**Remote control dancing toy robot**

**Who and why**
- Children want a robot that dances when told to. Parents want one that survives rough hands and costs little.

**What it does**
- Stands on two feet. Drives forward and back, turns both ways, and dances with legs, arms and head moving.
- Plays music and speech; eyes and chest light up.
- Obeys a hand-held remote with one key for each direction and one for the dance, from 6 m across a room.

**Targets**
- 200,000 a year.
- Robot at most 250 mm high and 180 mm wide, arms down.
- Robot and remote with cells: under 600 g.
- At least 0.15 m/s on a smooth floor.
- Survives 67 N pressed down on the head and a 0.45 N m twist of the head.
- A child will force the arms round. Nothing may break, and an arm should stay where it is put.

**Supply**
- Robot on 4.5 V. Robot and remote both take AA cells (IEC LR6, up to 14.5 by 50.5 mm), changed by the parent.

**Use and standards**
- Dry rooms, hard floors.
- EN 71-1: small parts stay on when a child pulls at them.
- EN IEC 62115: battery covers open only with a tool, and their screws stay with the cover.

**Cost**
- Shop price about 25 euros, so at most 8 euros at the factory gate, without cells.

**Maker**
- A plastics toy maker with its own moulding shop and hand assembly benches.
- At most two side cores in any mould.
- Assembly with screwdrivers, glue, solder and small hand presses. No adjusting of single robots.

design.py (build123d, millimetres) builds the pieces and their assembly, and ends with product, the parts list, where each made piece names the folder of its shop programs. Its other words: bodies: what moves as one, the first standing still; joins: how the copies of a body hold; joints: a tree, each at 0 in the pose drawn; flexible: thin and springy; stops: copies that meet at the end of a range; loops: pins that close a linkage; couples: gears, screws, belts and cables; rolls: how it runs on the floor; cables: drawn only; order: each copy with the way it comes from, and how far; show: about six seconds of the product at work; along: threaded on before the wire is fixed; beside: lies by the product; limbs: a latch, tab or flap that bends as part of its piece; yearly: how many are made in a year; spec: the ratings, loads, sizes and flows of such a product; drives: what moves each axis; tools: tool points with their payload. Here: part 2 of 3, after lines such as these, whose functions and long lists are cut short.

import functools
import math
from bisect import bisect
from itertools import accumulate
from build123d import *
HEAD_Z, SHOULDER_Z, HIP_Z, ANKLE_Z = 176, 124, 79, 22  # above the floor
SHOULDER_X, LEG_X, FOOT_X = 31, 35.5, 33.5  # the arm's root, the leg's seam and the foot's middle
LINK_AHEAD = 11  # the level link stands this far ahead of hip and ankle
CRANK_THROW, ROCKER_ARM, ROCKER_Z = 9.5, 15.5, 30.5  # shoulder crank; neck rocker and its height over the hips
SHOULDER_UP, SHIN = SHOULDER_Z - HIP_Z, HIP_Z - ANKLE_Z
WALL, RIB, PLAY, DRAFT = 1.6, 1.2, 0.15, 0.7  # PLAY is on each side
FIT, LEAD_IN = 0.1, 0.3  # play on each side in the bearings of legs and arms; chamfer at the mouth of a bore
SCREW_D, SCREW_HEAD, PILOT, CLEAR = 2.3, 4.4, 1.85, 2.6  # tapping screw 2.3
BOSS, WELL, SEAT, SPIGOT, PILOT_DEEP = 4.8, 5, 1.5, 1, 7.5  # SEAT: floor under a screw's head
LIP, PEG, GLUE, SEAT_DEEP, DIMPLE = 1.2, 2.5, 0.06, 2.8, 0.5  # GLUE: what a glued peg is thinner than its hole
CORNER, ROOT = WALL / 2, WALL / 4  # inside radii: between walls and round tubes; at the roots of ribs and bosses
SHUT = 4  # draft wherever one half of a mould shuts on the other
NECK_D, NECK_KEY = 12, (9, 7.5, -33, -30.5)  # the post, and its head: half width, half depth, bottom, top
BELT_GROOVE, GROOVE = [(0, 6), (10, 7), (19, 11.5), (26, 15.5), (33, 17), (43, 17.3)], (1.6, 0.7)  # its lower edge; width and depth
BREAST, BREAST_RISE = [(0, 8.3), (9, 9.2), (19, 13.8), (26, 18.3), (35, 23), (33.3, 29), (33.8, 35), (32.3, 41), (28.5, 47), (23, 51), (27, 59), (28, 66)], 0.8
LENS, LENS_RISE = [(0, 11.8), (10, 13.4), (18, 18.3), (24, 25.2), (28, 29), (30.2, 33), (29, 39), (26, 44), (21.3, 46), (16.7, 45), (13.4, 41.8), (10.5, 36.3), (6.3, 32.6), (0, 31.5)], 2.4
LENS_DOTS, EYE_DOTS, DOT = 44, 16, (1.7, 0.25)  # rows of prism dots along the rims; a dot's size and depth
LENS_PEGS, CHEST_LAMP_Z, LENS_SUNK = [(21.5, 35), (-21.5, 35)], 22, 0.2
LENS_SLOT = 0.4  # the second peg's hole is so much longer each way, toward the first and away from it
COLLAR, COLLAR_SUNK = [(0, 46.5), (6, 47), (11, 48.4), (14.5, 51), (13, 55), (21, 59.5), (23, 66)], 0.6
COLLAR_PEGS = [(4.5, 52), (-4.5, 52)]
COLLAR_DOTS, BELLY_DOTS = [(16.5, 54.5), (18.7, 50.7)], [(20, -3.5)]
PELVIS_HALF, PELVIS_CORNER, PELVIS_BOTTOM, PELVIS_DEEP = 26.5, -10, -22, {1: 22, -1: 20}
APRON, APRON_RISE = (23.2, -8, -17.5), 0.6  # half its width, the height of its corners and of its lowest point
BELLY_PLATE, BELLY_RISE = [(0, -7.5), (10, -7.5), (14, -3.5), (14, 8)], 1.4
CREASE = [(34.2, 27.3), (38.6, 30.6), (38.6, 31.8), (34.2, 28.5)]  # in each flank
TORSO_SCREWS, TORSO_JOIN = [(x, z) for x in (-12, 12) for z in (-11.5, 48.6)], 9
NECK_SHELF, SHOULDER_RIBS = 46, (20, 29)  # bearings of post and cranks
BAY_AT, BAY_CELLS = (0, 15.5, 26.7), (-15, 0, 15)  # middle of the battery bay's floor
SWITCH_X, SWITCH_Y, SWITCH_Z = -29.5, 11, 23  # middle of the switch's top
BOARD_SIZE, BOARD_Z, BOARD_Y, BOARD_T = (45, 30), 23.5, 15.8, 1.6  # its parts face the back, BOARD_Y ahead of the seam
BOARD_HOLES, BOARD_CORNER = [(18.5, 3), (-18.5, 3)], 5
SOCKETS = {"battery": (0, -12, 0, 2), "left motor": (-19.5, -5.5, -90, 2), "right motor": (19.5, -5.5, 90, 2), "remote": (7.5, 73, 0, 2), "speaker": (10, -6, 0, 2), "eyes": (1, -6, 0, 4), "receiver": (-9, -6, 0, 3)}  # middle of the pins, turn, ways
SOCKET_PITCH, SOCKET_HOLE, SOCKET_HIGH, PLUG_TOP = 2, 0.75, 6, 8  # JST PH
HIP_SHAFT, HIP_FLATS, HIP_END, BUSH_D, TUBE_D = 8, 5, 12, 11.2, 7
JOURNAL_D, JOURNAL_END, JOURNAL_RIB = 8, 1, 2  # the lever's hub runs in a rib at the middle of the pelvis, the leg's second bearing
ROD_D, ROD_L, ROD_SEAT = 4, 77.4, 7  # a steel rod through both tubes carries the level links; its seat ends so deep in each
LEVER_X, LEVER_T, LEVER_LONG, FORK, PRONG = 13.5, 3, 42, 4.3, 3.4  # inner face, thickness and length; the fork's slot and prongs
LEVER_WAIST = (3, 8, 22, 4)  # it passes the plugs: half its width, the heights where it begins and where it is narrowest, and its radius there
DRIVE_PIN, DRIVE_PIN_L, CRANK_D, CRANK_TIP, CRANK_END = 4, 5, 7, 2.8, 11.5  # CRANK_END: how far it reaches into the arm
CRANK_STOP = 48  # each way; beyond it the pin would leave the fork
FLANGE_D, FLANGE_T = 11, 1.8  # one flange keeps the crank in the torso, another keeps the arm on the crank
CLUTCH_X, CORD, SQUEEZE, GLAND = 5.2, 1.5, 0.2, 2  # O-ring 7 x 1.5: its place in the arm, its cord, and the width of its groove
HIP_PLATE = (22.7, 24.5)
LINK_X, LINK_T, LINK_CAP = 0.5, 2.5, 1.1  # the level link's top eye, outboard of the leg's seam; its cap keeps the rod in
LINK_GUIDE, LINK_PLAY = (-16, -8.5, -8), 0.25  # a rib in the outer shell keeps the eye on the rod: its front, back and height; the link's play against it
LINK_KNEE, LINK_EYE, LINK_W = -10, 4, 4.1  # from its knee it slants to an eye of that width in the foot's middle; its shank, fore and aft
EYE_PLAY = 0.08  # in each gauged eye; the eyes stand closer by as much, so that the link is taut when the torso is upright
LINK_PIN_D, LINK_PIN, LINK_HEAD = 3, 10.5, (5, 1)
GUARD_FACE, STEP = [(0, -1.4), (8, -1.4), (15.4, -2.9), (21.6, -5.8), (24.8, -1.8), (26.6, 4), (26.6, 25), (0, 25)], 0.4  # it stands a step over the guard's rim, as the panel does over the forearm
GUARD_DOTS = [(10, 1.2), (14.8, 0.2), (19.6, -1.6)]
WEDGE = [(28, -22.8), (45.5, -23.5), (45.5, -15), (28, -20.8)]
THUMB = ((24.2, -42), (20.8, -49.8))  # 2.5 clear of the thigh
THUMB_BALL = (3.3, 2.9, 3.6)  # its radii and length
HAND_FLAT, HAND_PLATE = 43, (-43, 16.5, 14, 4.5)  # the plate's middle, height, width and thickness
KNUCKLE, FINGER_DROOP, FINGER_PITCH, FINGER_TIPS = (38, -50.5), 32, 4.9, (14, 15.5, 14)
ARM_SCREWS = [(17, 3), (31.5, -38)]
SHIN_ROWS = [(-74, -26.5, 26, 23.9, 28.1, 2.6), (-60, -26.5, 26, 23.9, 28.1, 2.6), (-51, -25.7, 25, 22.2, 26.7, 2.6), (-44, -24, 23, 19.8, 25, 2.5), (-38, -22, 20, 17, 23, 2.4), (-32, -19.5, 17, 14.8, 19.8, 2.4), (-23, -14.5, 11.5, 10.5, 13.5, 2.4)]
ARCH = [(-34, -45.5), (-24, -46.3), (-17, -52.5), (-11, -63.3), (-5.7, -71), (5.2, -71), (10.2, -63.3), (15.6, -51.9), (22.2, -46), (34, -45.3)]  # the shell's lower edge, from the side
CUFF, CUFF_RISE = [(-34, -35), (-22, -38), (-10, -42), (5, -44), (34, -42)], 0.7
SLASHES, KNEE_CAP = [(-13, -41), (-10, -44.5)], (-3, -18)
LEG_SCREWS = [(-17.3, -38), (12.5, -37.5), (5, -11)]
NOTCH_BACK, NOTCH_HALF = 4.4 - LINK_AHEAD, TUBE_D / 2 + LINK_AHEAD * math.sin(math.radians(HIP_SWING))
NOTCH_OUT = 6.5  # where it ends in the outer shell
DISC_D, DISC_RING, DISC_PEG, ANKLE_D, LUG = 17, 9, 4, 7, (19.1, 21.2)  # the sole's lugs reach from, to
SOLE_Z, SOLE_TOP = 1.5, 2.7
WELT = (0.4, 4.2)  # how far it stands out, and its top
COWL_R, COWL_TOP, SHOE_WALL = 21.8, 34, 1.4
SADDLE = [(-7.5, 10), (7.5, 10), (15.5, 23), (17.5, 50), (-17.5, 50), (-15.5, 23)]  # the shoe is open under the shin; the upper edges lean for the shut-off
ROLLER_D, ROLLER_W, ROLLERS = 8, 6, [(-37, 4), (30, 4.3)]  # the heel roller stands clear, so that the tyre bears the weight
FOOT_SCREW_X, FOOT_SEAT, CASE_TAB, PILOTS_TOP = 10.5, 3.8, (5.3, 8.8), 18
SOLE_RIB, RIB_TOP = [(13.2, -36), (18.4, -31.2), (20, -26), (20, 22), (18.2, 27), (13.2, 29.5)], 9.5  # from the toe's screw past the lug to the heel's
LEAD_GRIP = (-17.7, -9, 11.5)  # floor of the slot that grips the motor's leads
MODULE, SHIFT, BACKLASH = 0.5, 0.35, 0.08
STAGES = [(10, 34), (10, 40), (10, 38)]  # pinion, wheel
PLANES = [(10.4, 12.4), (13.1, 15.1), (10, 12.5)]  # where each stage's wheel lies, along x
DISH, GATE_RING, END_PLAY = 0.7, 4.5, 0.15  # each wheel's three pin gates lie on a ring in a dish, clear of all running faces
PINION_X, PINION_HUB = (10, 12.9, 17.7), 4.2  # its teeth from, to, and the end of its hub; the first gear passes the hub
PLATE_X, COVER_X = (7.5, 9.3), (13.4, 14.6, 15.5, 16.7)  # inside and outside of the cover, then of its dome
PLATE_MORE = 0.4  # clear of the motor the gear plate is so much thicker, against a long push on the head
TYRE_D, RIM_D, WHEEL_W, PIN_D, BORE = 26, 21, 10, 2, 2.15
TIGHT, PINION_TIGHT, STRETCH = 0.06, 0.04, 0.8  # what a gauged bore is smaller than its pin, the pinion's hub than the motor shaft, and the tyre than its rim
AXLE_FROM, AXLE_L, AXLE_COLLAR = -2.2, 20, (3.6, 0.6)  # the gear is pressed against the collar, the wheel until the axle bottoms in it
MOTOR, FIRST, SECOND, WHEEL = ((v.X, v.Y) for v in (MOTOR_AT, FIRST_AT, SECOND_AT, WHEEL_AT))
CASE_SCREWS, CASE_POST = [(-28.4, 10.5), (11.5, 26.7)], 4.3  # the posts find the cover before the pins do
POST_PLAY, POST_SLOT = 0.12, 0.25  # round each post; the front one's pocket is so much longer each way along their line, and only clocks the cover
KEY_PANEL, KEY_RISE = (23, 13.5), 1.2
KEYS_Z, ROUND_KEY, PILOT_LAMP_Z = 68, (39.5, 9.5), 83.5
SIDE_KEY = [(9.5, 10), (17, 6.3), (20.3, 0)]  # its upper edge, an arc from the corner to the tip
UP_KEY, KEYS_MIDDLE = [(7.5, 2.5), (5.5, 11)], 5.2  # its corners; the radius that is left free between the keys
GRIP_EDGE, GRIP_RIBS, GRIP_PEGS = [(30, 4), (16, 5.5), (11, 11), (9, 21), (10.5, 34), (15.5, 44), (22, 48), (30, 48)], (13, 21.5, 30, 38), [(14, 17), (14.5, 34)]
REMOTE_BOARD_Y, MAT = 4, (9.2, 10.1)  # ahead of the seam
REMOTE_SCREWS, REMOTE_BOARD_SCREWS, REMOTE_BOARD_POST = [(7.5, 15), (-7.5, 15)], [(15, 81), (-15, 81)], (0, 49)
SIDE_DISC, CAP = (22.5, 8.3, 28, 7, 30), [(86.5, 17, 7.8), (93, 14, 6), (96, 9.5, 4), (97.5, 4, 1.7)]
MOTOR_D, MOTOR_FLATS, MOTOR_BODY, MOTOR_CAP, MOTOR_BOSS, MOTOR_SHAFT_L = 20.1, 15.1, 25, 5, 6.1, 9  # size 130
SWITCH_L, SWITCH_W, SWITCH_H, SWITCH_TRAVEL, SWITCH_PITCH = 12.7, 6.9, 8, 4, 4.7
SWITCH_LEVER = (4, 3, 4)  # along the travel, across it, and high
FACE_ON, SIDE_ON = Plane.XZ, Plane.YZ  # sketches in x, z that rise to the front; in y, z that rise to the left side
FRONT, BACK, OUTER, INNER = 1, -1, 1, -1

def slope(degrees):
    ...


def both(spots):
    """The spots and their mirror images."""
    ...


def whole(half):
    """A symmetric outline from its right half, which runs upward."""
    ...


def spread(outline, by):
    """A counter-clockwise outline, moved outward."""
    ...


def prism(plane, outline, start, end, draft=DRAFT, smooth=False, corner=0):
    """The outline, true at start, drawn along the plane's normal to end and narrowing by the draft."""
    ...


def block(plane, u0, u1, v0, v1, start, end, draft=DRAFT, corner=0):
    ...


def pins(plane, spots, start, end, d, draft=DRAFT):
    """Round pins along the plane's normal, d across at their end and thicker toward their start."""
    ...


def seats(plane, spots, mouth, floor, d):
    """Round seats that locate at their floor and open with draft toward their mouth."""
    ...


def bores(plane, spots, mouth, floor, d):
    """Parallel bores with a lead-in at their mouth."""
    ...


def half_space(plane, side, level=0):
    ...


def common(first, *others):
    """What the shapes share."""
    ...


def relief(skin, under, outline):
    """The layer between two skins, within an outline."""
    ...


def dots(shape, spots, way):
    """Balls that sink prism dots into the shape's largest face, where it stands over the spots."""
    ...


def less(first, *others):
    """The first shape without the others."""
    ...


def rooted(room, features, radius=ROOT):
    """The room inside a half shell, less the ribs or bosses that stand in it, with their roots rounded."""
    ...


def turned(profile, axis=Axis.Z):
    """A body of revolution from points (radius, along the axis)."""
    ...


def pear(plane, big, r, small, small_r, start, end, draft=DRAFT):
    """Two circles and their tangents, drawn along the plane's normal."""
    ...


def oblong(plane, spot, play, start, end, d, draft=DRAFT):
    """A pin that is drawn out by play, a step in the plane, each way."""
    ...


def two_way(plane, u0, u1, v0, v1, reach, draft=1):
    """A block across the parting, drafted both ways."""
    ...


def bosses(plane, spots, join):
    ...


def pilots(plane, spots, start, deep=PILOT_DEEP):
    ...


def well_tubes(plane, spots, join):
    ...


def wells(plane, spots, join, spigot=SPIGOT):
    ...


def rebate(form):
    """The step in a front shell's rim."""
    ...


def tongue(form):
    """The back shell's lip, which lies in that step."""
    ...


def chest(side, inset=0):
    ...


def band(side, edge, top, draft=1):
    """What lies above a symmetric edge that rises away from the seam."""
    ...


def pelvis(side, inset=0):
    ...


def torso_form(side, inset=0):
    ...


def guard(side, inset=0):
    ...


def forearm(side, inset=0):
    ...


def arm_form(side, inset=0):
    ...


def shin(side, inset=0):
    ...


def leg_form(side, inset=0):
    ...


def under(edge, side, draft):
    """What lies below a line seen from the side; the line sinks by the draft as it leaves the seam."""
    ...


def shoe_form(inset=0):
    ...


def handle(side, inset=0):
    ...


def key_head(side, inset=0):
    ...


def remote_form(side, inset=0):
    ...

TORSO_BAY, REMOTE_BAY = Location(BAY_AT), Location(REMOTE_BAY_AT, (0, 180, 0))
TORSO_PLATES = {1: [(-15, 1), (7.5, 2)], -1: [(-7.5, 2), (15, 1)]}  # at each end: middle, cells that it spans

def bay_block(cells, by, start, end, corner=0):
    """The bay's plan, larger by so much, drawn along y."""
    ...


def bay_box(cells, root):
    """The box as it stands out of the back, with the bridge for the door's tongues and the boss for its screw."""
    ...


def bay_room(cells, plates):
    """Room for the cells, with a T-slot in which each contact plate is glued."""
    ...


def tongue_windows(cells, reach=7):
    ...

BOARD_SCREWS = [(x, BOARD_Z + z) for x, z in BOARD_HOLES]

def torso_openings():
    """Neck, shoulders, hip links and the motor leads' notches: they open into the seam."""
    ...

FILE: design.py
def torso_ribs(side):
    """Half bearings for the neck post, for the shoulder cranks with their stops, for the hip links and for the hip levers."""
    reach, half = 30 * side, 8.4 if side == FRONT else 11
    stop = CRANK_THROW * math.sin(math.radians(CRANK_STOP)) + CRANK_TIP
    rod_way = pear(SIDE_ON, (0, 0), ROD_D / 2 + 0.3, (-LINK_AHEAD, 0), ROD_D / 2 + FIT, -24, 24, 0)

    def pair(x, thick, z0, z1, z, d):
        return [less(block(FACE_ON, way * (x - 0.35), way * (x + thick + 0.35), z0, z1, reach, 0), pins(SIDE_ON, [(0, z)], 0, way * 35, d, 0), rod_way) for way in (1, -1)]

    neck = [less(block(FACE_ON, -half - 0.3, half + 0.3, NECK_SHELF - 0.85, NECK_SHELF + 1.75, reach, 0), pins(Plane.XY, [(0, 0)], 40, 52, NECK_D + 2 * PLAY, 0))]
    neck.append(block(FACE_ON, -0.95, 0.95, NECK_SHELF - 6.5, NECK_SHELF + 1, reach, 7 * side))  # the middle rib under the shelf ends short of the post
    shoulders = pair(SHOULDER_RIBS[0], RIB, 39, 51, SHOULDER_UP, CRANK_D + 2 * FIT) + pair(SHOULDER_RIBS[1], 1.5, 30.5, 62, SHOULDER_UP, CRANK_D + 2 * FIT)
    for way in (1, -1):
        shoulders.append(block(FACE_ON, way * (LEVER_X + LEVER_T + 0.3), way * (SHOULDER_RIBS[0] + 0.6), 39, 41, reach, side * stop))
        neck.append(block(FACE_ON, way * (NECK_D / 2 + 0.3), way * (NECK_D / 2 + 2.2), NECK_SHELF - 6.5, NECK_SHELF + 1, reach, 0))  # under the shelf, against a push on the head
    return neck, shoulders, pair(HIP_PLATE[0] - 1.5, RIB, -8, 8, 0, BUSH_D + 0.04), pair(JOURNAL_RIB, RIB, -7.5, 7.5, 0, JOURNAL_D + 2 * FIT)


def belt_groove(side):
    wide, deep = GROOVE
    edge = BELT_GROOVE if side == FRONT else [(u, BELT_GROOVE[-1][1]) for u, _ in BELT_GROOVE]
    return less(band(side, edge, 30, -1), band(side, [(u, v + wide) for u, v in edge], 31, 1), chest(side, deep))


def lens_outline(by, start, end, draft):
    return prism(FACE_ON, spread(whole(LENS), by), start, end, draft, smooth=True)


def lipless(by):
    """Under the collar and at the belt's groove the shells meet without a lip."""
    half, groove = COLLAR[-1][0] + 1 + by, BELT_GROOVE[-1][1]
    return [block(FACE_ON, -half, half, 55, 66, -1, 3, 0), *(block(FACE_ON, way * 32, way * 42, groove - 1 - by, groove + GROOVE[0] + 1 + by, -1, 3, 0) for way in (1, -1))]


def make_torso_front():
    (round_peg, slotted_peg), along = LENS_PEGS, (LENS_SLOT, 0)
    sockets = [*pins(FACE_ON, [round_peg], 35, 21, PEG + 2.2), oblong(FACE_ON, slotted_peg, along, 35, 21, PEG + 2.2), *pins(FACE_ON, COLLAR_PEGS, 35, 16, PEG + 2.2)]
    posts = [block(FACE_ON, SWITCH_X - 2.4, SWITCH_X + 2.4, SWITCH_Z + z - 1.1, SWITCH_Z + z + 1.1, 25, -SWITCH_Y + SWITCH_H + 0.05) for z in (-SWITCH_PITCH / 2, SWITCH_PITCH / 2)]  # they hold the switch in its pocket
    yoke = less(block(FACE_ON, -17, 17, 55, 66, 30, -1), chest(FRONT, WALL + COLLAR_SUNK))  # makes up for the collar's recess round the neck
    neck, shoulders, hips, journals = torso_ribs(FRONT)
    room = less(torso_form(FRONT, WALL), yoke, hips)
    for features in (neck, shoulders + journals, sockets + posts, bosses(FACE_ON, TORSO_SCREWS, TORSO_JOIN) + pins(FACE_ON, BOARD_SCREWS, 35, BOARD_Y + BOARD_T, BOSS)):
        room = rooted(room, features)
    half, corner, lowest = APRON
    with BuildPart() as apron:
        with BuildSketch(FACE_ON.offset(14)) as outline:
            with BuildLine():
                ThreePointArc((-half, corner), (0, lowest), (half, corner))
                Polyline((half, corner), (half, 12), (-half, 12), (-half, corner))
            make_face()
            fillet(outline.vertices().group_by(Axis.Y)[0], 3)
        extrude(amount=11, taper=3)
        add(pelvis(FRONT, -APRON_RISE), mode=Mode.INTERSECT)
    with BuildPart() as shell:
        add(torso_form(FRONT))
        add(apron.part)
        add(less([prism(FACE_ON, [(way * u, v) for u, v in CREASE[::way]], 24, 4, 0.6) for way in (1, -1)], chest(FRONT, DIMPLE)), mode=Mode.SUBTRACT)
        add(common(prism(FACE_ON, whole(BREAST), 0, 32, 1, corner=1.5), chest(FRONT, -BREAST_RISE)))
        add(common(prism(FACE_ON, whole(BELLY_PLATE), 18, 25, 4, corner=1), pelvis(FRONT, -BELLY_RISE)))
        add(belt_groove(FRONT), mode=Mode.SUBTRACT)
        add(less(lens_outline(0.25, 33, 12, 0.5), chest(FRONT, LENS_SUNK)), mode=Mode.SUBTRACT)
        add(less(prism(FACE_ON, spread(whole(COLLAR), 0.5), 30, -1, corner=0.8), chest(FRONT, COLLAR_SUNK)), mode=Mode.SUBTRACT)
        add(less(pins(FACE_ON, both(COLLAR_DOTS), 30, 5, 2.2), chest(FRONT, DIMPLE - BREAST_RISE)), mode=Mode.SUBTRACT)
        add(less(pins(FACE_ON, both(BELLY_DOTS), 25, 15, 4), pelvis(FRONT, DIMPLE - APRON_RISE)), mode=Mode.SUBTRACT)
        add(room, mode=Mode.SUBTRACT)
        add(less(posts, half_space(FACE_ON, FRONT)))
        add(less(rebate(torso_form), lipless(0)), mode=Mode.SUBTRACT)
        add(torso_openings(), mode=Mode.SUBTRACT)
        add(pins(FACE_ON, [round_peg, *COLLAR_PEGS], 35, 15, PEG, 0), mode=Mode.SUBTRACT)
        add(oblong(FACE_ON, slotted_peg, along, 35, 15, PEG, 0), mode=Mode.SUBTRACT)
        add(pins(FACE_ON, [(0, CHEST_LAMP_Z)], 35, 24, 6, 0), mode=Mode.SUBTRACT)
        add(common(pilots(FACE_ON, TORSO_SCREWS, TORSO_JOIN - SPIGOT, 16), torso_form(FRONT, WALL)), mode=Mode.SUBTRACT)
        add(pilots(FACE_ON, BOARD_SCREWS, BOARD_Y + BOARD_T, 6.5), mode=Mode.SUBTRACT)
    return shell.part


def switch_block(half_x, half_z, start, end, draft=DRAFT, corner=0):
    return block(FACE_ON, SWITCH_X - half_x, SWITCH_X + half_x, SWITCH_Z - half_z, SWITCH_Z + half_z, -start, -end, draft, corner)


def make_torso_back():
    tubes = well_tubes(FACE_ON, TORSO_SCREWS, TORSO_JOIN)
    neck, shoulders, hips, journals = torso_ribs(BACK)
    with BuildPart() as bare:
        add(torso_form(BACK, WALL))
        add(TORSO_BAY * bay_block(BAY_CELLS, 0.2, -BAY_AT[1], -SEAT))
        add(TORSO_BAY * bay_block(BAY_CELLS, WALL + 0.1, 10, -SEAT), mode=Mode.SUBTRACT)
        fillet(bare.edges(Select.NEW).group_by(Axis.Y, tol_digits=1)[-1], ROOT)  # the gutters beside the bay
    with BuildPart() as room:
        add(rooted(rooted(bare.part, neck + tubes), shoulders + hips + journals))
        add(switch_block(SWITCH_W / 2 + 1.5, SWITCH_L / 2 + 1.5, 25, SWITCH_Y - 4), mode=Mode.SUBTRACT)
        add(switch_block(5.8, 8.4, 25, SWITCH_Y), mode=Mode.SUBTRACT)
    with BuildPart() as shell:
        add(torso_form(BACK))
        add(belt_groove(BACK), mode=Mode.SUBTRACT)
        add(TORSO_BAY * bay_box(BAY_CELLS, -10))
        fillet([edge for edge in shell.edges(Select.NEW) if edge.length > 10], CORNER)
        add(room.part, mode=Mode.SUBTRACT)
        add(pins(FACE_ON, TORSO_SCREWS, 0, TORSO_JOIN, WELL + 2 * RIB - 0.3))
        add(less(tongue(torso_form), lipless(PLAY)))
        add(torso_openings(), mode=Mode.SUBTRACT)
        add(TORSO_BAY * bay_room(BAY_CELLS, TORSO_PLATES), mode=Mode.SUBTRACT)
        add([TORSO_BAY * window for window in tongue_windows(BAY_CELLS, 3)], mode=Mode.SUBTRACT)
        add(wells(FACE_ON, TORSO_SCREWS, TORSO_JOIN), mode=Mode.SUBTRACT)
        add(switch_block(SWITCH_W / 2 + 0.15, SWITCH_L / 2 + 0.15, SWITCH_Y - 5, SWITCH_Y), mode=Mode.SUBTRACT)
        add(switch_block(4, 6.5, 25, SWITCH_Y + RIB, 2, 2), mode=Mode.SUBTRACT)
        add(switch_block(SWITCH_LEVER[1] / 2 + 0.5, (SWITCH_LEVER[0] + SWITCH_TRAVEL) / 2 + 0.5, SWITCH_Y + 3, SWITCH_Y - 1, 0), mode=Mode.SUBTRACT)
    return shell.part


def make_chest_lens():
    with BuildPart() as lens:
        add(relief(chest(FRONT, -LENS_RISE), chest(FRONT, LENS_SUNK - 0.15), lens_outline(0, 12, 35, 1)))
        fillet(max(lens.faces().sort_by(SortBy.AREA)[-2:], key=lambda face: -face.center().Y).edges(), 1.2)
        add(common(pins(FACE_ON, LENS_PEGS, 35, 22, PEG - GLUE, 0), chest(FRONT, -1)))
        row = Edge.make_spline([FACE_ON.from_local_coords(corner) for corner in spread(whole(LENS), -2.9)], periodic=True)
        add(dots(chest(FRONT, -LENS_RISE), [row @ ((k + 0.5) / LENS_DOTS) for k in range(LENS_DOTS)], FACE_ON.z_dir), mode=Mode.SUBTRACT)
    return lens.part


def make_collar():
    with BuildPart() as collar:
        add(relief(chest(FRONT, COLLAR_SUNK - 1.05), chest(FRONT, COLLAR_SUNK - 0.05), prism(FACE_ON, whole(COLLAR), 0.1, 30, corner=0.8)))
        add(common(pins(FACE_ON, COLLAR_PEGS, 35, 16.5, PEG - GLUE, 0), chest(FRONT, 0)))
        add(pins(Plane.XY, [(0, 0)], 55, 66, NECK_D + 1.5, 0), mode=Mode.SUBTRACT)
    return collar.part


MAIN_SOCKETS = [name for name in SOCKETS if name != "remote"]
MAIN_OUTLINE = whole([(BOARD_SIZE[0] / 2 - BOARD_CORNER, -BOARD_SIZE[1] / 2), (BOARD_SIZE[0] / 2, BOARD_CORNER - BOARD_SIZE[1] / 2), (BOARD_SIZE[0] / 2, BOARD_SIZE[1] / 2)])


def socket_pins(name):
    """Where a socket's pins pass through its board, from the first on."""
    x, y, turn, ways = SOCKETS[name]
    return [Vector(x, y) + Vector(((ways - 1) / 2 - k) * SOCKET_PITCH, 0).rotate(Axis.Z, turn) for k in range(ways)]


def make_main_board():
    with BuildPart() as board:
        with BuildSketch():
            Polygon(MAIN_OUTLINE, align=None)
            with Locations(*BOARD_HOLES):
                Circle(CLEAR / 2, mode=Mode.SUBTRACT)
            with Locations([pin for name in MAIN_SOCKETS for pin in socket_pins(name)]):
                Circle(SOCKET_HOLE / 2, mode=Mode.SUBTRACT)
        extrude(amount=BOARD_T)
    return board.part


# Arms

FINGERS_AT = Location((KNUCKLE[0], 0, KNUCKLE[1]), (0, 180 - FINGER_DROOP, 0))
CRANK_SEATS = [(-1, 2, CRANK_D + FIT), (CLUTCH_X - 0.75, CLUTCH_X + 1, CRANK_D + 2 * CORD * (1 - SQUEEZE)), (CRANK_END - 1.7, CRANK_END - 0.4, CRANK_D + FIT)]  # ribs in the arm: from, to, bore


def arm_openings():
    """Seats of crank, hand plate and fingers: they open into the seam."""
    plate_z = HAND_PLATE[0]
    with BuildPart() as keyhole:
        add([pins(FACE_ON, [(0, 0)], 0, side * 7, 4.2, 1)[0] for side in (FRONT, BACK)])
        add(two_way(FACE_ON, 0, 4, -1.1, 1.1, 5.1))
        add(two_way(FACE_ON, -2.8, 0, -1, 1, 1.8))  # clears the gate on the fingers' bar
        add(two_way(FACE_ON, 3.25, 10, -2.55, 2.55, FINGER_PITCH + 2.6))
    notches = [pins(SIDE_ON, [(0, 0)], start - 0.7, stop + 0.7, d, 0)[0] for start, stop, d in CRANK_SEATS]
    return [*notches, two_way(FACE_ON, HAND_FLAT - 2.5, HAND_FLAT + 2, plate_z - 2.25, plate_z + 2.25, 3.1, SHUT), FINGERS_AT * keyhole.part]


@functools.cache
def arm_blank():
    """The front half as a solid, and the room in it; the back half is their mirror image."""
    root, tip = THUMB
    ribs = [block(FACE_ON, start - 0.2, stop + 0.2, -7.5, 7.5, 14, -1) for start, stop, _ in CRANK_SEATS]
    with BuildPart() as thumb:
        along = Plane((root[0], 0, root[1]), x_dir=(0, -1, 0), z_dir=(tip[0] - root[0], 0, tip[1] - root[1]))
        add(Solid.make_cone(2.7, 1.3, math.dist(root, tip), along))
        add(Solid.make_cone(*THUMB_BALL, along))
        fillet(thumb.edges().filter_by(GeomType.CIRCLE).sort_by(SortBy.RADIUS)[0], 1)
        add(half_space(FACE_ON, FRONT), mode=Mode.INTERSECT)
    with BuildPart() as blank:
        add(arm_form(FRONT))
        add(thumb.part)
        add(less(pins(FACE_ON, GUARD_DOTS, 20, 5, 2.2), guard(FRONT, DIMPLE)), mode=Mode.SUBTRACT)
        add(less(prism(FACE_ON, spread(WEDGE, 0.2), 16, 2, 1, corner=0.7), forearm(FRONT, DIMPLE - STEP)), mode=Mode.SUBTRACT)
    return blank.part, less(arm_form(FRONT, WALL), ribs + pins(FACE_ON, [KNUCKLE], 15, -1, 7.4))


@functools.cache
def arm_half(side):
    blank, room = (shape if side == FRONT else shape.mirror(FACE_ON) for shape in arm_blank())
    screws = bosses(FACE_ON, ARM_SCREWS, 0) if side == FRONT else well_tubes(FACE_ON, ARM_SCREWS, 0)
    with BuildPart() as shell:
        add(blank)
        add(less(room, screws), mode=Mode.SUBTRACT)
        add(arm_openings(), mode=Mode.SUBTRACT)
        if side == FRONT:
            add(less(screws, half_space(FACE_ON, FRONT)))
            add([pilots(FACE_ON, [spot], -SPIGOT, deep)[0] for spot, deep in zip(ARM_SCREWS, (13, 10))], mode=Mode.SUBTRACT)
        else:
            add(wells(FACE_ON, ARM_SCREWS, 0), mode=Mode.SUBTRACT)
    return shell.part


def make_left_arm_front():
    return arm_half(FRONT)


def make_left_arm_back():
    return arm_half(BACK)


def make_right_arm_front():
    return mirror(arm_half(FRONT), Plane.YZ)


def make_right_arm_back():
    return mirror(arm_half(BACK), Plane.YZ)


def make_fingers():
    with BuildPart() as fingers:
        for y, tip in zip((-FINGER_PITCH, 0, FINGER_PITCH), FINGER_TIPS):
            with BuildSketch(Plane((0, y, 0))) as profile:
                Polygon((3.5, 0), (tip, 0), (tip, 1), (7, 2.2), (3.5, 2.2), align=None)
                fillet(profile.vertices().sort_by_distance((7, 2.2))[0], 8)
                fillet(profile.vertices().sort_by_distance((tip, 1))[0], 0.9)
            revolve(axis=Axis((0, y, 0), (1, 0, 0)))
        add(two_way(Plane.XY, 3.55, 6, -FINGER_PITCH, FINGER_PITCH, 1.3))
        add(two_way(Plane.XY, 0, 4, -4.9, 4.9, 1))  # web and bar lie in a keyhole of the hand
        add(pins(FACE_ON, [(0, 0)], -5, 5, 4.2, 0))
    return fingers.part


def make_hand_plate():
    _, high, wide, thick = HAND_PLATE
    with BuildPart() as plate:
        with BuildSketch(Plane.XY):
            with BuildLine():
                Polyline((2, -wide / 2), (0.12, -wide / 2), (0, 0), (0.12, wide / 2), (2, wide / 2))
                ThreePointArc((2, wide / 2), (thick, 0), (2, -wide / 2))
            make_face()
        extrude(amount=high, both=True)
        with BuildSketch(Plane.YZ) as outline:
            Polygon(whole([(wide / 2 - 0.9, -high / 2 + 0.5), (wide / 2 - 0.1, 0), (wide / 2 - 1.6, high / 2 - 0.5), (0, high / 2)]) + [(0, -high / 2)], align=None)
            fillet(outline.vertices(), 2.5)
        extrude(amount=thick + 1, taper=12, mode=Mode.INTERSECT)
        add(two_way(FACE_ON, -2, 0.5, -2, 2, 3))  # a T that the arm's halves trap
        add(two_way(FACE_ON, -3.2, -1.9, -3.4, 3.4, 3))
    return plate.part


def crank_bore():
    return pins(SIDE_ON, [(0, 0)], CRANK_END + 2, -15.5, 3.4)[0]


def make_shoulder_crank():
    inner, outer = LEVER_X + LEVER_T + 0.4 - SHOULDER_X, SHOULDER_RIBS[0] - 0.5 - SHOULDER_X
    r, thrust, near, far = CRANK_D / 2, SHOULDER_RIBS[1] - 0.2 - SHOULDER_X, CLUTCH_X - GLAND / 2, CLUTCH_X + GLAND / 2
    flanges = [point for start, stop, rim in ((thrust - FLANGE_T, thrust, FLANGE_D / 2), (near - FLANGE_T, near, FLANGE_D / 2), (far, far + 1.4, r + 1)) for point in ((r, start), (rim, start + 0.03), (rim, stop - 0.03), (r, stop))]
    with BuildPart() as crank:
        add(pear(SIDE_ON, (0, 0), 4.5, (0, -CRANK_THROW), CRANK_TIP, inner, outer, 0))
        add(two_way(FACE_ON, inner, outer, -15, 6, 5), mode=Mode.INTERSECT)
        add(turned([(0, inner + 1), (r, inner + 1), *flanges, (r, CRANK_END - 0.3), (r - 0.3, CRANK_END), (0, CRANK_END)], Axis.X))
        add(turned([(0, inner + 1), (DRIVE_PIN / 2, inner + 1), (DRIVE_PIN / 2, inner - DRIVE_PIN_L + 0.4), (DRIVE_PIN / 2 - 0.4, inner - DRIVE_PIN_L), (0, inner - DRIVE_PIN_L)], Axis((0, 0, -CRANK_THROW), (1, 0, 0))))
        add(crank_bore(), mode=Mode.SUBTRACT)
    return crank.part


# Hips


def flatted(d, across, start, end):
    """A shaft end with two flats, along x; its sizes are those at its end."""
    return common(pins(SIDE_ON, [(0, 0)], start, end, d, 1), block(SIDE_ON, -across / 2, across / 2, -d, d, end, start, -1))


def make_hip_lever():
    half, root, floor = FORK / 2 + PRONG, ROCKER_Z - 1, HIP_END - LEVER_X
    waist, begins, narrowest, radius = LEVER_WAIST
    with BuildPart() as lever:
        with BuildSketch(SIDE_ON) as blade:
            Polygon(whole([(half - 0.5, 0), (half - 0.5, begins), (waist, narrowest), (half, root - 3), (half, LEVER_LONG), (FORK / 2 + 0.6, LEVER_LONG), (FORK / 2, LEVER_LONG - 1.2), (FORK / 2, root)]), align=None)
            fillet(blade.vertices().filter_by_position(Axis.Y, narrowest - 1, narrowest + 1), radius)
            with Locations((0, root)):
                Circle(FORK / 2, mode=Mode.SUBTRACT)
        extrude(amount=LEVER_T)
        add(pins(SIDE_ON, [(0, 0)], LEVER_T + 0.2, floor - SEAT, 11.6))
        add(pins(SIDE_ON, [(0, 0)], floor - 1, JOURNAL_END - LEVER_X, JOURNAL_D))
        chamfer(lever.edges().group_by(Axis.X)[0], LEAD_IN)
        add(pins(SIDE_ON, [(0, 0)], -LEVER_X, floor - SEAT, WELL), mode=Mode.SUBTRACT)
        add(flatted(HIP_SHAFT - 0.34, HIP_FLATS + 0.06, LEVER_T + 1, floor), mode=Mode.SUBTRACT)
        add(pins(SIDE_ON, [(0, 0)], 1, floor - 3, CLEAR, 0), mode=Mode.SUBTRACT)
    return lever.part


def make_hip_link():
    (inner, outer), tube, shoulder = HIP_PLATE, [(-LINK_AHEAD, 0)], LEG_X + LINK_X - 0.15
    with BuildPart() as link:
        add(pear(SIDE_ON, (0, 0), BUSH_D / 2 + 1.2, tube[0], TUBE_D / 2 + 1.2, 0, outer - inner))
        add(pear(SIDE_ON, (0, 0), BUSH_D / 2, tube[0], TUBE_D / 2, 1, PELVIS_HALF + 0.1 - inner))
        add(pins(SIDE_ON, [(0, 0)], 1, LEVER_X + LEVER_T + 0.35 - inner, BUSH_D - 0.15))
        add(pins(SIDE_ON, tube, 2, shoulder - inner, TUBE_D - 0.25, 0.5))
        add(seats(SIDE_ON, tube, -1, ROD_SEAT, ROD_D + 0.04), mode=Mode.SUBTRACT)
        add(pins(SIDE_ON, tube, shoulder - inner + 1, ROD_SEAT, ROD_D + 0.04), mode=Mode.SUBTRACT)
        add(pins(SIDE_ON, [(0, 0)], 5, 0, HIP_SHAFT + 0.15), mode=Mode.SUBTRACT)
        add(pins(SIDE_ON, [(0, 0)], -7, 0, HIP_SHAFT + 0.15), mode=Mode.SUBTRACT)
    return link.part


def make_hip_rod():
    with BuildPart() as rod:
        Cylinder(ROD_D / 2, ROD_L, align=UP)
        chamfer(rod.edges().filter_by(GeomType.CIRCLE), LEAD_IN)
    return rod.part


EYE_FACE = FOOT_X - LEG_X - LINK_X - LINK_T + LINK_EYE / 2
LINK_BACK = [(0, 0), (0, LINK_KNEE), (-1.5, 13 - SHIN), (EYE_FACE, 4 - SHIN), (EYE_FACE, -SHIN)]  # the level link's outer face, seen from the front
LINK_BELLY = [(EYE_FACE - LINK_EYE, -SHIN), (EYE_FACE - LINK_EYE, -24), (-LINK_T - 1.8, -6.5), (-LINK_T, -4), (-LINK_T, 0)]  # its inner face; the middle is thick against buckling


def make_level_link():
    top, bottom = [(0, -EYE_PLAY / 2)], [(0, EYE_PLAY / 2 - SHIN)]
    with BuildPart() as link:
        with BuildSketch(FACE_ON):
            Polygon(LINK_BACK + LINK_BELLY, align=None)
        extrude(amount=LINK_W, both=True)
        add(block(SIDE_ON, -LINK_W / 2, LINK_W / 2, -SHIN - 2, 2, 0.1, -10), mode=Mode.INTERSECT)
        add(pins(SIDE_ON, top, 0, -LINK_T, 7.7))
        add(pins(SIDE_ON, top, -1, LINK_CAP, 6.2))
        add(pins(SIDE_ON, bottom, EYE_FACE, EYE_FACE - LINK_EYE, 6.5))
        add(bores(SIDE_ON, top, -LINK_T, LINK_CAP - 0.8, ROD_D + EYE_PLAY), mode=Mode.SUBTRACT)
        add(bores(SIDE_ON, bottom, EYE_FACE - LINK_EYE, 0, LINK_PIN_D + EYE_PLAY), mode=Mode.SUBTRACT)
    return link.part


def link_pin_profile():
    r, (d, high) = LINK_PIN_D / 2, LINK_HEAD
    return [(0, -high), (d / 2 - 0.3, -high), (d / 2, 0.3 - high), (d / 2, 0), (r, 0), (r, LINK_PIN - LEAD_IN), (r - LEAD_IN, LINK_PIN), (0, LINK_PIN)]


def make_link_pin():  # knurled where it is pressed into the gear plate
    with BuildPart() as pin:
        with BuildSketch(Plane.XZ):
            Polygon(link_pin_profile(), align=None)
        revolve(axis=Axis.Z)
    return pin.part


# Legs


def leg_notch(by=0):
    """The notch round the hip link's tube; its edges are the hip's stops."""
    return block(SIDE_ON, -25, NOTCH_BACK + by, -NOTCH_HALF - by, NOTCH_HALF + by, 0, -15, -1 if by else DRAFT, corner=3 + by)


def leg_openings(side):
    """The arch over the shoe, the notch, and the ways of level link and motor leads."""
    top, rear, front, waist = NOTCH_HALF + 0.7, NOTCH_BACK - 0.3, -LINK_AHEAD - LINK_W / 2 - 0.35, -17
    if side == OUTER:
        link = [(front, waist), (rear, waist), (rear, -2), (front, -2)]
        notch = prism(FACE_ON, [(-5, -top - 0.7), (NOTCH_OUT, -top - 0.2), (NOTCH_OUT, top + 0.2), (-5, top + 0.7)], -rear - 0.5, 20, 0, corner=4)
        ways = [notch, prism(SIDE_ON, link, -1, LINK_X + LINK_T + LINK_PLAY, 0, corner=0.8)]
    else:
        ways = [leg_notch(), block(SIDE_ON, front, rear - 1, waist, -4, 1, -3, 0, corner=0.8), block(SIDE_ON, 0, 6, 6, 13, 1, -5, SHUT, corner=1)]
    return [under(ARCH, side, 2), *ways]


def hip_hollow(by=0):
    return pins(SIDE_ON, [(0, 0)], -5, -13.5 - by / 2, 4.4 + by, 1)


def link_guide():
    front, back, level = LINK_GUIDE
    return block(SIDE_ON, front, back, level - RIB / 2, level + RIB / 2, 14, LINK_X + LINK_T + LINK_PLAY)


def disc_face(side):
    return side * (SHIN_ROWS[0][3 if side == OUTER else 4] + CUFF_RISE + 0.2)

@functools.cache
def leg_half(side):
    ankle, middle, face = [(0, -SHIN)], FOOT_X - LEG_X, disc_face(side)
    pivot = [*pins(SIDE_ON, ankle, 30 * side, middle + side * (LUG[1] + 0.2), ANKLE_D + 3), *pins(SIDE_ON, ankle, 30 * side, middle + side * LUG[0], ANKLE_D, 0)]
    screws = bosses(SIDE_ON, LEG_SCREWS, 0) if side == OUTER else well_tubes(SIDE_ON, LEG_SCREWS, 0)
    with BuildPart() as shell:
        add(leg_form(side))
        add(common(shin(side, -CUFF_RISE), under(CUFF, side, 2)))
        add(pins(SIDE_ON, ankle, face - 6 * side, face, DISC_D + 1.5, 12))
        if side == OUTER:
            add(Solid.make_sphere(1).transform_geometry(Matrix([[3, 0, 0, 11.6], [0, 6, 0, KNEE_CAP[0]], [0, 0, 6.5, KNEE_CAP[1]], [0, 0, 0, 1]])))
            add(less([prism(SIDE_ON, [(y - 2.8, z - 1.6), (y + 2.2, z + 0.2), (y + 2.8, z + 1.6), (y - 2.2, z - 0.2)], 22, 8, 0.5) for y, z in SLASHES], shin(side, 0.2)), mode=Mode.SUBTRACT)
        else:
            add(pins(SIDE_ON, [(0, 0)], -5, PELVIS_HALF + 0.25 - LEG_X, HIP_SHAFT + 2.4, 5))
            add(pins(SIDE_ON, [(0, 0)], -7.4, LEVER_X + LEVER_T + 0.25 - LEG_X, HIP_SHAFT - 0.22, 0.9))
            add(flatted(HIP_SHAFT - 0.4, HIP_FLATS, -18, HIP_END - LEG_X))
        add(less(leg_form(side, WALL), pivot, screws, leg_notch(WALL + 0.1) if side == INNER else link_guide()), mode=Mode.SUBTRACT)
        add(leg_openings(side), mode=Mode.SUBTRACT)
        add(seats(SIDE_ON, ankle, 15 * side, face + 0.1 * side, DISC_PEG), mode=Mode.SUBTRACT)
        if side == OUTER:
            add(less(screws, half_space(SIDE_ON, OUTER)))
            add(pilots(SIDE_ON, LEG_SCREWS, -SPIGOT, 10), mode=Mode.SUBTRACT)
        else:
            add(wells(SIDE_ON, LEG_SCREWS, 0), mode=Mode.SUBTRACT)
            add(hip_hollow(), mode=Mode.SUBTRACT)
            add(pilots(SIDE_ON, [(0, 0)], HIP_END - LEG_X, 8), mode=Mode.SUBTRACT)
    return shell.part


def make_left_leg_outer():
    return leg_half(OUTER)


def make_left_leg_inner():
    return leg_half(INNER)


def make_right_leg_outer():
    return mirror(leg_half(OUTER), Plane.YZ)


def make_right_leg_inner():
    return mirror(leg_half(INNER), Plane.YZ)


def make_ankle_disc():
    r, peg = DISC_D / 2, (DISC_PEG - GLUE) / 2
    with BuildPart() as disc:
        with BuildSketch(Plane.XZ):
            with BuildLine():
                Polyline((0, 2.2), (0, 0), (0.9, 0), (1, -3.4), (peg - 0.3, -3.4), (peg, -3), (peg, 0), (r, 0), (r - 0.2, 0.9), (r - 1.5, 1.2))
                RadiusArc((r - 1.5, 1.2), (0, 2.2), -25)
            make_face()
            Polygon((DISC_RING / 2, 1.4), (DISC_RING / 2 + 0.8, 2.4), (DISC_RING / 2 - 0.8, 2.4), align=None, mode=Mode.SUBTRACT)
        revolve(axis=Axis.Z)
    return disc.part


# Feet

FOOT_SCREWS = [(way * FOOT_SCREW_X, y) for y, _ in ROLLERS for way in (1, -1)]
CHEEK = (ROLLER_W / 2 + 0.3, 7.1, 1.05)  # a roller's bearings: from, to, and their top over its axis


def make_shoe():
    noses = [(spot, CASE_TAB[spot[0] > 0]) for spot in FOOT_SCREWS]  # on one side the gear plate's tabs lie under the bosses
    inside = [pins(Plane.XY, [spot], 30, z, BOSS)[0] for spot, z in noses]
    for y, z in ROLLERS:  # ribs that bear on the rollers' pins
        for way in (1, -1):
            inside += [block(Plane.XY, way * 3.8, way * 6.9, y - 1, y + 1, 30, z + CHEEK[2]), block(Plane.XY, way * 5, way * FOOT_SCREW_X, y - 0.9, y + 0.9, 30, CASE_TAB[1] + 0.4)]
    with BuildPart() as shoe:
        add(shoe_form())
        add(common(shoe_form(-WELT[0]), half_space(Plane.XY, -1, WELT[1])))
        add(less(shoe_form(SHOE_WALL), inside), mode=Mode.SUBTRACT)
        add(prism(SIDE_ON, SADDLE, -30, 30, 0, corner=3), mode=Mode.SUBTRACT)
        add(half_space(Plane.XY, 1, COWL_TOP), mode=Mode.SUBTRACT)
        add([pilots(Plane.XY, [spot], z, PILOTS_TOP - z)[0] for spot, z in noses], mode=Mode.SUBTRACT)
    return shoe.part


def ankle_bores(reach=LUG[1] + 1):
    """They stand high by their play, so that the leg's pegs lie true under its weight."""
    return [pins(SIDE_ON, [(0, ANKLE_Z + FIT)], way * reach, way * (LUG[0] - 0.5), ANKLE_D + 2 * FIT, 0)[0] for way in (1, -1)]


def footed(feature):
    """A rib or boss that stands on the sole, with its root rounded."""
    floor = half_space(Plane.XY, -1, SOLE_TOP)
    with BuildPart() as foot:
        add(floor)
        add(feature)
        fillet(foot.edges(Select.NEW), ROOT)
        add(floor, mode=Mode.SUBTRACT)
    return foot.part


def make_sole():
    inner, outer, top = CHEEK
    with BuildPart() as sole:
        add(common(shoe_form(SHOE_WALL + 0.12), half_space(Plane.XY, -1, SOLE_TOP)))
        for way in (1, -1):  # lugs for the ankle
            add(footed(common(pear(SIDE_ON, (0, ANKLE_Z), 6, (0, -20), 7, way * 17, way * 23, 0), block(Plane.XY, way * (LUG[0] - 0.1), way * (LUG[1] - 0.1), -9, 9, 2, 30, 0.5))))
            path = [(way * x, y) for x, y in SOLE_RIB]
            for start, end, high in zip(path, path[1:], (CASE_TAB[0] - 0.2, 7.5, RIB_TOP, 7.5, CASE_TAB[0] - 0.2)):
                add(footed(pear(Plane.XY, start, 0.9, end, 0.85, 2, high)))
        add([footed(boss) for boss in pins(Plane.XY, FOOT_SCREWS, 2, CASE_TAB[0], WELL + 2 * RIB)])
        gusset = [(-LUG[0] - 0.5, 2), (-11, 2), (-LUG[0] - 0.5, 18)]  # braces one lug; the gear cover backs the other
        add(footed(common(block(Plane.XY, -21, -10, 2.2, 4, 2, 18), prism(FACE_ON, gusset, 0, -6, 0))))
        x, y, z = LEAD_GRIP
        add(less(block(Plane.XY, x - 2.2, x + 2.4, y - 0.8, y + 0.8, 2, z + 3), block(Plane.XY, x - 0.75, x + 0.75, y - 2, y + 2, z, z + 4, -DRAFT)))
        for y, z in ROLLERS:
            add(block(Plane.XY, -outer, outer, y - 2.4, y + 2.4, 2, z + top))
            add(block(Plane.XY, -inner, inner, y - 4.3, y + 4.3, 0, 8, 0), mode=Mode.SUBTRACT)
            add(block(Plane.XY, -6.1, 6.1, y - 1.05, y + 1.05, 8, z, 0), mode=Mode.SUBTRACT)
            add(pins(SIDE_ON, [(y, z)], -6.1, 6.1, PIN_D + 0.1, 0), mode=Mode.SUBTRACT)
        back = PLATE_X[0] - MOTOR_BODY - 0.1
        add(block(Plane.XY, -LUG[0] - 0.6, back, MOTOR[0] - 4, MOTOR[0] + 4, 2, 6.8))  # keeps the motor in its sleeve
        add(block(Plane.XY, -WHEEL_W / 2 - 0.7, WHEEL_W / 2 + 0.7, WHEEL[0] - 9.3, WHEEL[0] + 9.3, 0, 5, 0, corner=1), mode=Mode.SUBTRACT)
        add(ankle_bores(), mode=Mode.SUBTRACT)
        add(pins(Plane.XY, FOOT_SCREWS, 0, FOOT_SEAT, WELL, 2), mode=Mode.SUBTRACT)
        add(pins(Plane.XY, FOOT_SCREWS, 0, 9, CLEAR, 0), mode=Mode.SUBTRACT)
    return sole.part


def tip_radius(teeth, shift):
    return MODULE * (teeth / 2 + 1 + shift)


FIRST_ROOM, SECOND_ROOM, OUTPUT_ROOM = (tip_radius(wheel, -SHIFT) + 0.45 for _, wheel in STAGES)
LOW_ROOMS = [(WHEEL, OUTPUT_ROOM), *((at, CASE_POST / 2 + POST_PLAY) for at in CASE_SCREWS)]
HIGH_ROOMS = [(MOTOR, tip_radius(STAGES[0][0], SHIFT) + 0.45), (FIRST, FIRST_ROOM), (SECOND, SECOND_ROOM), (WHEEL, 2.4)]  # under the cover's dome
GEAR_FACES = [(PLANES[0][0] + DISH, COVER_X[2] - END_PLAY), (PLANES[2][0] - 0.3, PLANES[1][1] - DISH)]  # the running faces of the first and second gear
PINS_FROM, PIN_L, LINK_PIN_X = (8.1, 6.5), 10, -LINK_EYE / 2 - 0.3  # each gear pin is pressed to the floor of its hole


def make_gear_plate():
    (back, face), (low, high), (y, z), link = PLATE_X, CASE_TAB, MOTOR, (-LINK_AHEAD, ANKLE_Z)
    with BuildPart() as plate:
        add(pins(SIDE_ON, CASE_SCREWS, back + 0.5, COVER_X[0], CASE_POST))
        chamfer(plate.edges().group_by(Axis.X)[-1], LEAD_IN)
        for at, r in LOW_ROOMS + HIGH_ROOMS:
            add(pins(SIDE_ON, [at], face, back - PLATE_MORE, 2 * (r + RIB), 0))
        add(half_space(Plane.XY, -1, SOLE_TOP), mode=Mode.SUBTRACT)
        add(block(SIDE_ON, y - 11.4, y + 11.4, SOLE_TOP + 0.02, 2 * z - SOLE_TOP, face, -1, corner=5.6))  # the motor's sleeve
        add(block(SIDE_ON, link[0] - 4, link[0] + 4, link[1] - 5, link[1], -LINK_PIN_X, -2, -DRAFT), mode=Mode.SUBTRACT)  # room for the level link's eye
        add(pear(SIDE_ON, link, 3.4, (link[0] - 5, link[1] - 3.5), 2.4, face, -LINK_PIN_X))  # the link pin's boss, webbed to the sleeve
        add(block(SIDE_ON, y - 10.2, y + 10.2, z - 7.7, z + 7.7, -1.5, back, corner=4.1), mode=Mode.SUBTRACT)
        for (at, _), root in zip(ROLLERS, (-31.8, 20)):  # slotted tabs under the shoe's screws
            add(block(SIDE_ON, root, at - math.copysign(2.9, at), low, high + 4, back - PLATE_MORE, face, 0))
            add(block(SIDE_ON, at - 3.2, at + 3.2, low, high, face, back, 0))
            add(block(SIDE_ON, at - 3.2, at + 3.2, low, high, face, FOOT_SCREW_X + 2.3))
            add(block(SIDE_ON, at - CLEAR / 2, at + CLEAR / 2, 0, 10, face, 15, -DRAFT), mode=Mode.SUBTRACT)
        add(pins(SIDE_ON, [WHEEL, SECOND], back + 0.5, WHEEL_W / 2 + 0.3, 5, 2))
        for at, start, (seat, _) in zip((FIRST, SECOND), PINS_FROM, GEAR_FACES):
            add(pins(SIDE_ON, [at], face - 0.5, seat - END_PLAY, 4.4))
            add(bores(SIDE_ON, [at], seat - END_PLAY, start, PIN_D - TIGHT), mode=Mode.SUBTRACT)
        add(bores(SIDE_ON, [link], -LINK_PIN_X, LINK_PIN_X + LINK_PIN, LINK_PIN_D - TIGHT), mode=Mode.SUBTRACT)
        add(bores(SIDE_ON, [MOTOR], back, face + 1, MOTOR_BOSS + 0.1), mode=Mode.SUBTRACT)
        add(bores(SIDE_ON, [WHEEL], face, 4, BORE), mode=Mode.SUBTRACT)
        add(pilots(SIDE_ON, CASE_SCREWS, COVER_X[0], back - 0.5 - COVER_X[0]), mode=Mode.SUBTRACT)
    return plate.part


def cover_body(by):
    """The gears' room with so much wall round it; the dome holds the first two stages."""
    low, high = (inner + (outer - inner) * by / RIB for inner, outer in (COVER_X[:2], COVER_X[2:]))
    bevel = 0.15 + 0.65 * by
    with BuildPart() as solid:
        for top, rooms in ((low, LOW_ROOMS), (high, HIGH_ROOMS)):
            for at, r in rooms:
                add(turned([(0, PLATE_X[1]), (r + by + 0.02, PLATE_X[1]), (r + by - 0.06, top - bevel), (r + by - 0.06 - bevel, top), (0, top)], Axis((0, *at), (1, 0, 0))))
    return solid.part


def make_gear_cover():
    inside, seat = COVER_X[2], GEAR_FACES[1][1] + END_PLAY
    with BuildPart() as cover:
        add(cover_body(RIB))
        add(pins(SIDE_ON, [FIRST, SECOND], inside + 0.5, LUG[0] - 0.4, 4.4))
        add(pins(SIDE_ON, [WHEEL], inside + 0.5, AXLE_FROM + AXLE_L - 0.5, 4.6))  # the axle stands proud, to be backed while the wheel is pressed on
        add(cover_body(0), mode=Mode.SUBTRACT)
        along = (Vector(CASE_SCREWS[1]) - Vector(CASE_SCREWS[0])).normalized() * POST_SLOT
        add(oblong(SIDE_ON, CASE_SCREWS[0], along, PLATE_X[1] - 1, COVER_X[0], CASE_POST + 2 * POST_PLAY - 0.06), mode=Mode.SUBTRACT)
        add(pins(SIDE_ON, [SECOND], inside + 0.5, seat, 4.4))
        add(block(SIDE_ON, WHEEL[0] - 6, WHEEL[0] + 6, 0, 4.2, 9, 20, 0), mode=Mode.SUBTRACT)  # the sole closes it below
        for at, mouth, d in ((FIRST, inside, BORE), (SECOND, seat, BORE), (WHEEL, inside, BORE), (MOTOR, inside, PINION_HUB + 0.7)):
            add(bores(SIDE_ON, [at], mouth, 20, d), mode=Mode.SUBTRACT)
        add(pins(SIDE_ON, CASE_SCREWS, 13, 16, CLEAR, 0), mode=Mode.SUBTRACT)
    return cover.part


def teeth(count, shift):
    """Involute teeth, 20 degrees, the first on +x."""
    pitch, tip = MODULE * count / 2, tip_radius(count, shift)
    base, root = pitch * math.cos(math.radians(20)), tip - 2.25 * MODULE
    roll = lambda r: math.tan(a := math.acos(min(base / r, 1))) - a
    half = lambda r: (MODULE * (math.pi / 2 + 2 * shift * slope(20)) - BACKLASH / 2) / (2 * pitch) + roll(pitch) - roll(r)
    low = max(base, root)
    flank = [(r, half(r)) for r in (low + (tip - low) * share for share in (0, 0.15, 0.4, 0.7, 1))]
    at = lambda r, turn: Vector(r * math.cos(turn), r * math.sin(turn))
    edges = []
    for k in range(count):
        middle, step = 2 * math.pi * k / count, 2 * math.pi / count
        rising, falling = [at(r, middle - turn) for r, turn in flank], [at(r, middle + turn) for r, turn in flank[::-1]]
        gap = [falling[-1], *([at(root, middle + flank[0][1]), at(root, middle + step - flank[0][1])] if root < low else []), at(low, middle + step - flank[0][1])]
        edges += [Edge.make_spline(rising), Edge.make_line(rising[-1], falling[0]), Edge.make_spline(falling), *(Edge.make_line(a, b) for a, b in zip(gap, gap[1:]))]
    return Face(Wire(edges))


def make_pinion():  # only the plain hub grips the shaft, which bottoms in it; the gate is sunk in its end
    start, stop, end = PINION_X
    with BuildPart() as gear:
        extrude(teeth(STAGES[0][0], SHIFT), amount=stop - start)
        add(pins(Plane.XY, [(0, 0)], stop - start, end - start, PINION_HUB))
        add(bores(Plane.XY, [(0, 0)], 0, stop - start, PIN_D + 0.02), mode=Mode.SUBTRACT)
        add(pins(Plane.XY, [(0, 0)], 1, PLATE_X[0] + MOTOR_SHAFT_L - start, PIN_D - PINION_TIGHT, 0), mode=Mode.SUBTRACT)
        add(pins(Plane.XY, [(0, 0)], end - start + 0.1, end - start - LEAD_IN, 2, 30), mode=Mode.SUBTRACT)
    return gear.part


def dish(stage, hub=0):
    """The hollow in a wheel's face, round a hub of that radius."""
    rim = tip_radius(STAGES[stage][1], -SHIFT) - 2.5
    return turned([(hub, -0.1), (rim, -0.1), (rim - 0.3, DISH), (hub * 1.1, DISH)])


def compound(stage):
    (start, stop), (low, high) = PLANES[stage], GEAR_FACES[stage]
    with BuildPart() as gear:
        extrude(teeth(STAGES[stage][1], -SHIFT), amount=stop - start)
        extrude(teeth(STAGES[stage + 1][0], SHIFT), amount=DISH + high - low)
        add(dish(stage), mode=Mode.SUBTRACT)
        add(bores(Plane.XY, [(0, 0)], DISH, 10, BORE), mode=Mode.SUBTRACT)
        chamfer(gear.edges().group_by(Axis.Z)[-1].filter_by(GeomType.CIRCLE), 0.15)
    return gear.part


def make_first_gear():
    return compound(0)


def make_second_gear():
    return compound(1)


def make_output_gear():
    with BuildPart() as gear:
        extrude(teeth(STAGES[2][1], -SHIFT), amount=PLANES[2][1] - PLANES[2][0])
        add(dish(2, 2.8), mode=Mode.SUBTRACT)
        add(bores(Plane.XY, [(0, 0)], 0, 10, PIN_D - TIGHT), mode=Mode.SUBTRACT)
    return gear.part


def axle_profile():
    r, (d, thick), seat = PIN_D / 2, AXLE_COLLAR, PLANES[2][0] - AXLE_FROM
    return [(0, 0), (r - LEAD_IN, 0), (r, LEAD_IN), (r, seat - thick), (d / 2, seat - thick), (d / 2, seat), (r, seat), (r, AXLE_L - LEAD_IN), (r - LEAD_IN, AXLE_L), (0, AXLE_L)]


def make_axle():  # knurled under wheel and gear
    with BuildPart() as axle:
        with BuildSketch(Plane.XZ):
            Polygon(axle_profile(), align=None)
        revolve(axis=Axis.Z)
    return axle.part


def make_wheel():
    r, floor = RIM_D / 2, WHEEL_W / 2 - AXLE_FROM
    with BuildPart() as wheel:
        with BuildSketch(Plane.XZ):
            Polygon((0, 0), (r + 1, 0), (r + 1, RIB), (r, RIB), (r - 0.15, WHEEL_W), (r - 1.3, WHEEL_W), (r - 1.45, 1.5), (2.6, 1.5), (2.5, floor + 1.5), (0, floor + 1.5), align=None)
        revolve(axis=Axis.Z)
        add(bores(Plane.XY, [(0, 0)], 0, floor, PIN_D - TIGHT), mode=Mode.SUBTRACT)
    return wheel.part


def make_tyre():
    with BuildPart() as tyre:
        with BuildSketch():
            Circle(TYRE_D / 2)
            Circle((RIM_D - STRETCH) / 2, mode=Mode.SUBTRACT)
        extrude(amount=WHEEL_W - RIB)
        fillet(tyre.edges().filter_by(GeomType.CIRCLE).group_by(SortBy.RADIUS)[-1], 1)
    return tyre.part


def make_roller():  # soft, so that its grip holds the heading while the legs swing
    r, half = ROLLER_D / 2, ROLLER_W / 2
    with BuildPart() as roller:
        with BuildSketch(Plane.XZ):
            with BuildLine():
                ThreePointArc((r - 0.5, -half), (r, 0), (r - 0.5, half))
                Polyline((r - 0.5, half), (BORE / 2, half), (BORE / 2, -half), (r - 0.5, -half))
            make_face()
        revolve(axis=Axis.Z)
    return roller.part


# Remote


def keys(by, start, end):
    """The five keys' outlines, larger by so much."""
    with BuildSketch() as side_key:
        with BuildLine():
            upper = ThreePointArc(SIDE_KEY)
            lower = ThreePointArc([(u, -v) for u, v in SIDE_KEY])
            Line(upper @ 0, lower @ 0)
        make_face()
        fillet(side_key.vertices().group_by(Axis.X)[0], 1)
        fillet(side_key.vertices().group_by(Axis.X)[-1], 3)
    with BuildSketch() as up_key:
        Polygon(whole(UP_KEY), align=None)
        Circle(KEYS_MIDDLE, mode=Mode.SUBTRACT)
        fillet(up_key.vertices(), 0.7)
    with BuildPart() as solid:
        with BuildSketch(FACE_ON.offset(start)):
            with Locations((0, KEYS_Z)), PolarLocations(0, 2):
                add([side_key.sketch, up_key.sketch])
            with Locations((0, ROUND_KEY[0])):
                Circle(ROUND_KEY[1] / 2)
            if by:
                offset(amount=by)
        extrude(amount=end - start, taper=0.5)
    return solid.part


def cap_body(by):
    """The emitter cap, larger by so much; it flares, so that the shells hold it."""
    with BuildPart() as solid:
        for k, (z, long, wide) in enumerate(CAP):
            with BuildSketch(Plane.XY.offset(z + by * k / (len(CAP) - 1))):
                Ellipse(long + by, wide + by)
        loft()
    return solid.part


def remote_openings():
    start, big, stop, small, _ = SIDE_DISC
    cone = turned([(0, start - 0.05), (big + 0.07, start - 0.05), (small + 0.06, stop), (small + 0.06, stop + 3), (0, stop + 3)], Axis((0, 0, KEYS_Z), (1, 0, 0)))
    return [cone, cone.mirror(Plane.YZ), cap_body(0.07)]


def remote_ribs(side):
    """Stops behind the side discs and under the cap."""
    ribs = []
    for way in (1, -1):
        ribs.append(block(FACE_ON, way * (SIDE_DISC[0] - 1.6), way * (SIDE_DISC[0] + 0.1), KEYS_Z - 3, KEYS_Z + 3, 18 * side, 0))
        ribs.append(block(FACE_ON, way * 8.5, way * 10.2, CAP[0][0] - 2.2, CAP[0][0] + 0.15, 18 * side, 4.5 * side))
    return ribs


def grip_outline(way, by, start, end):
    return prism(FACE_ON, spread([(way * u, v) for u, v in GRIP_EDGE[::-way]], by), start, end, 0.5, smooth=True)


def make_remote_front():
    pegs, posts = both(GRIP_PEGS), [*REMOTE_BOARD_SCREWS, REMOTE_BOARD_POST]
    inside = [*remote_ribs(FRONT), *bosses(FACE_ON, REMOTE_SCREWS, 5), *pins(FACE_ON, posts, 20, REMOTE_BOARD_Y, BOSS), *pins(FACE_ON, pegs, 20, 7.5, PEG + 2.2)]
    with BuildPart() as panel:
        with BuildSketch(FACE_ON.offset(5)):
            with Locations((0, KEYS_Z)):
                RectangleRounded(2 * KEY_PANEL[0], 2 * KEY_PANEL[1], KEY_PANEL[1] - 0.5)
        extrude(amount=13, taper=2)
        add(key_head(FRONT, -0.5), mode=Mode.INTERSECT)
    with BuildPart() as shell:
        add(remote_form(FRONT))
        add(panel.part)
        add(less([grip_outline(way, 0.25, 16, -1) for way in (1, -1)], handle(FRONT, 0.4)), mode=Mode.SUBTRACT)
        add(less(remote_form(FRONT, WALL), inside), mode=Mode.SUBTRACT)
        add(remote_openings(), mode=Mode.SUBTRACT)
        add(keys(0.3, 9, 18), mode=Mode.SUBTRACT)
        add(pins(FACE_ON, pegs, 20, 7, PEG, 0), mode=Mode.SUBTRACT)
        add(pins(FACE_ON, [(0, PILOT_LAMP_Z)], 20, 9, 2.4, 0), mode=Mode.SUBTRACT)
        add(pilots(FACE_ON, REMOTE_SCREWS, REMOTE_BOARD_Y) + pilots(FACE_ON, posts, REMOTE_BOARD_Y, 6.5), mode=Mode.SUBTRACT)
    return shell.part
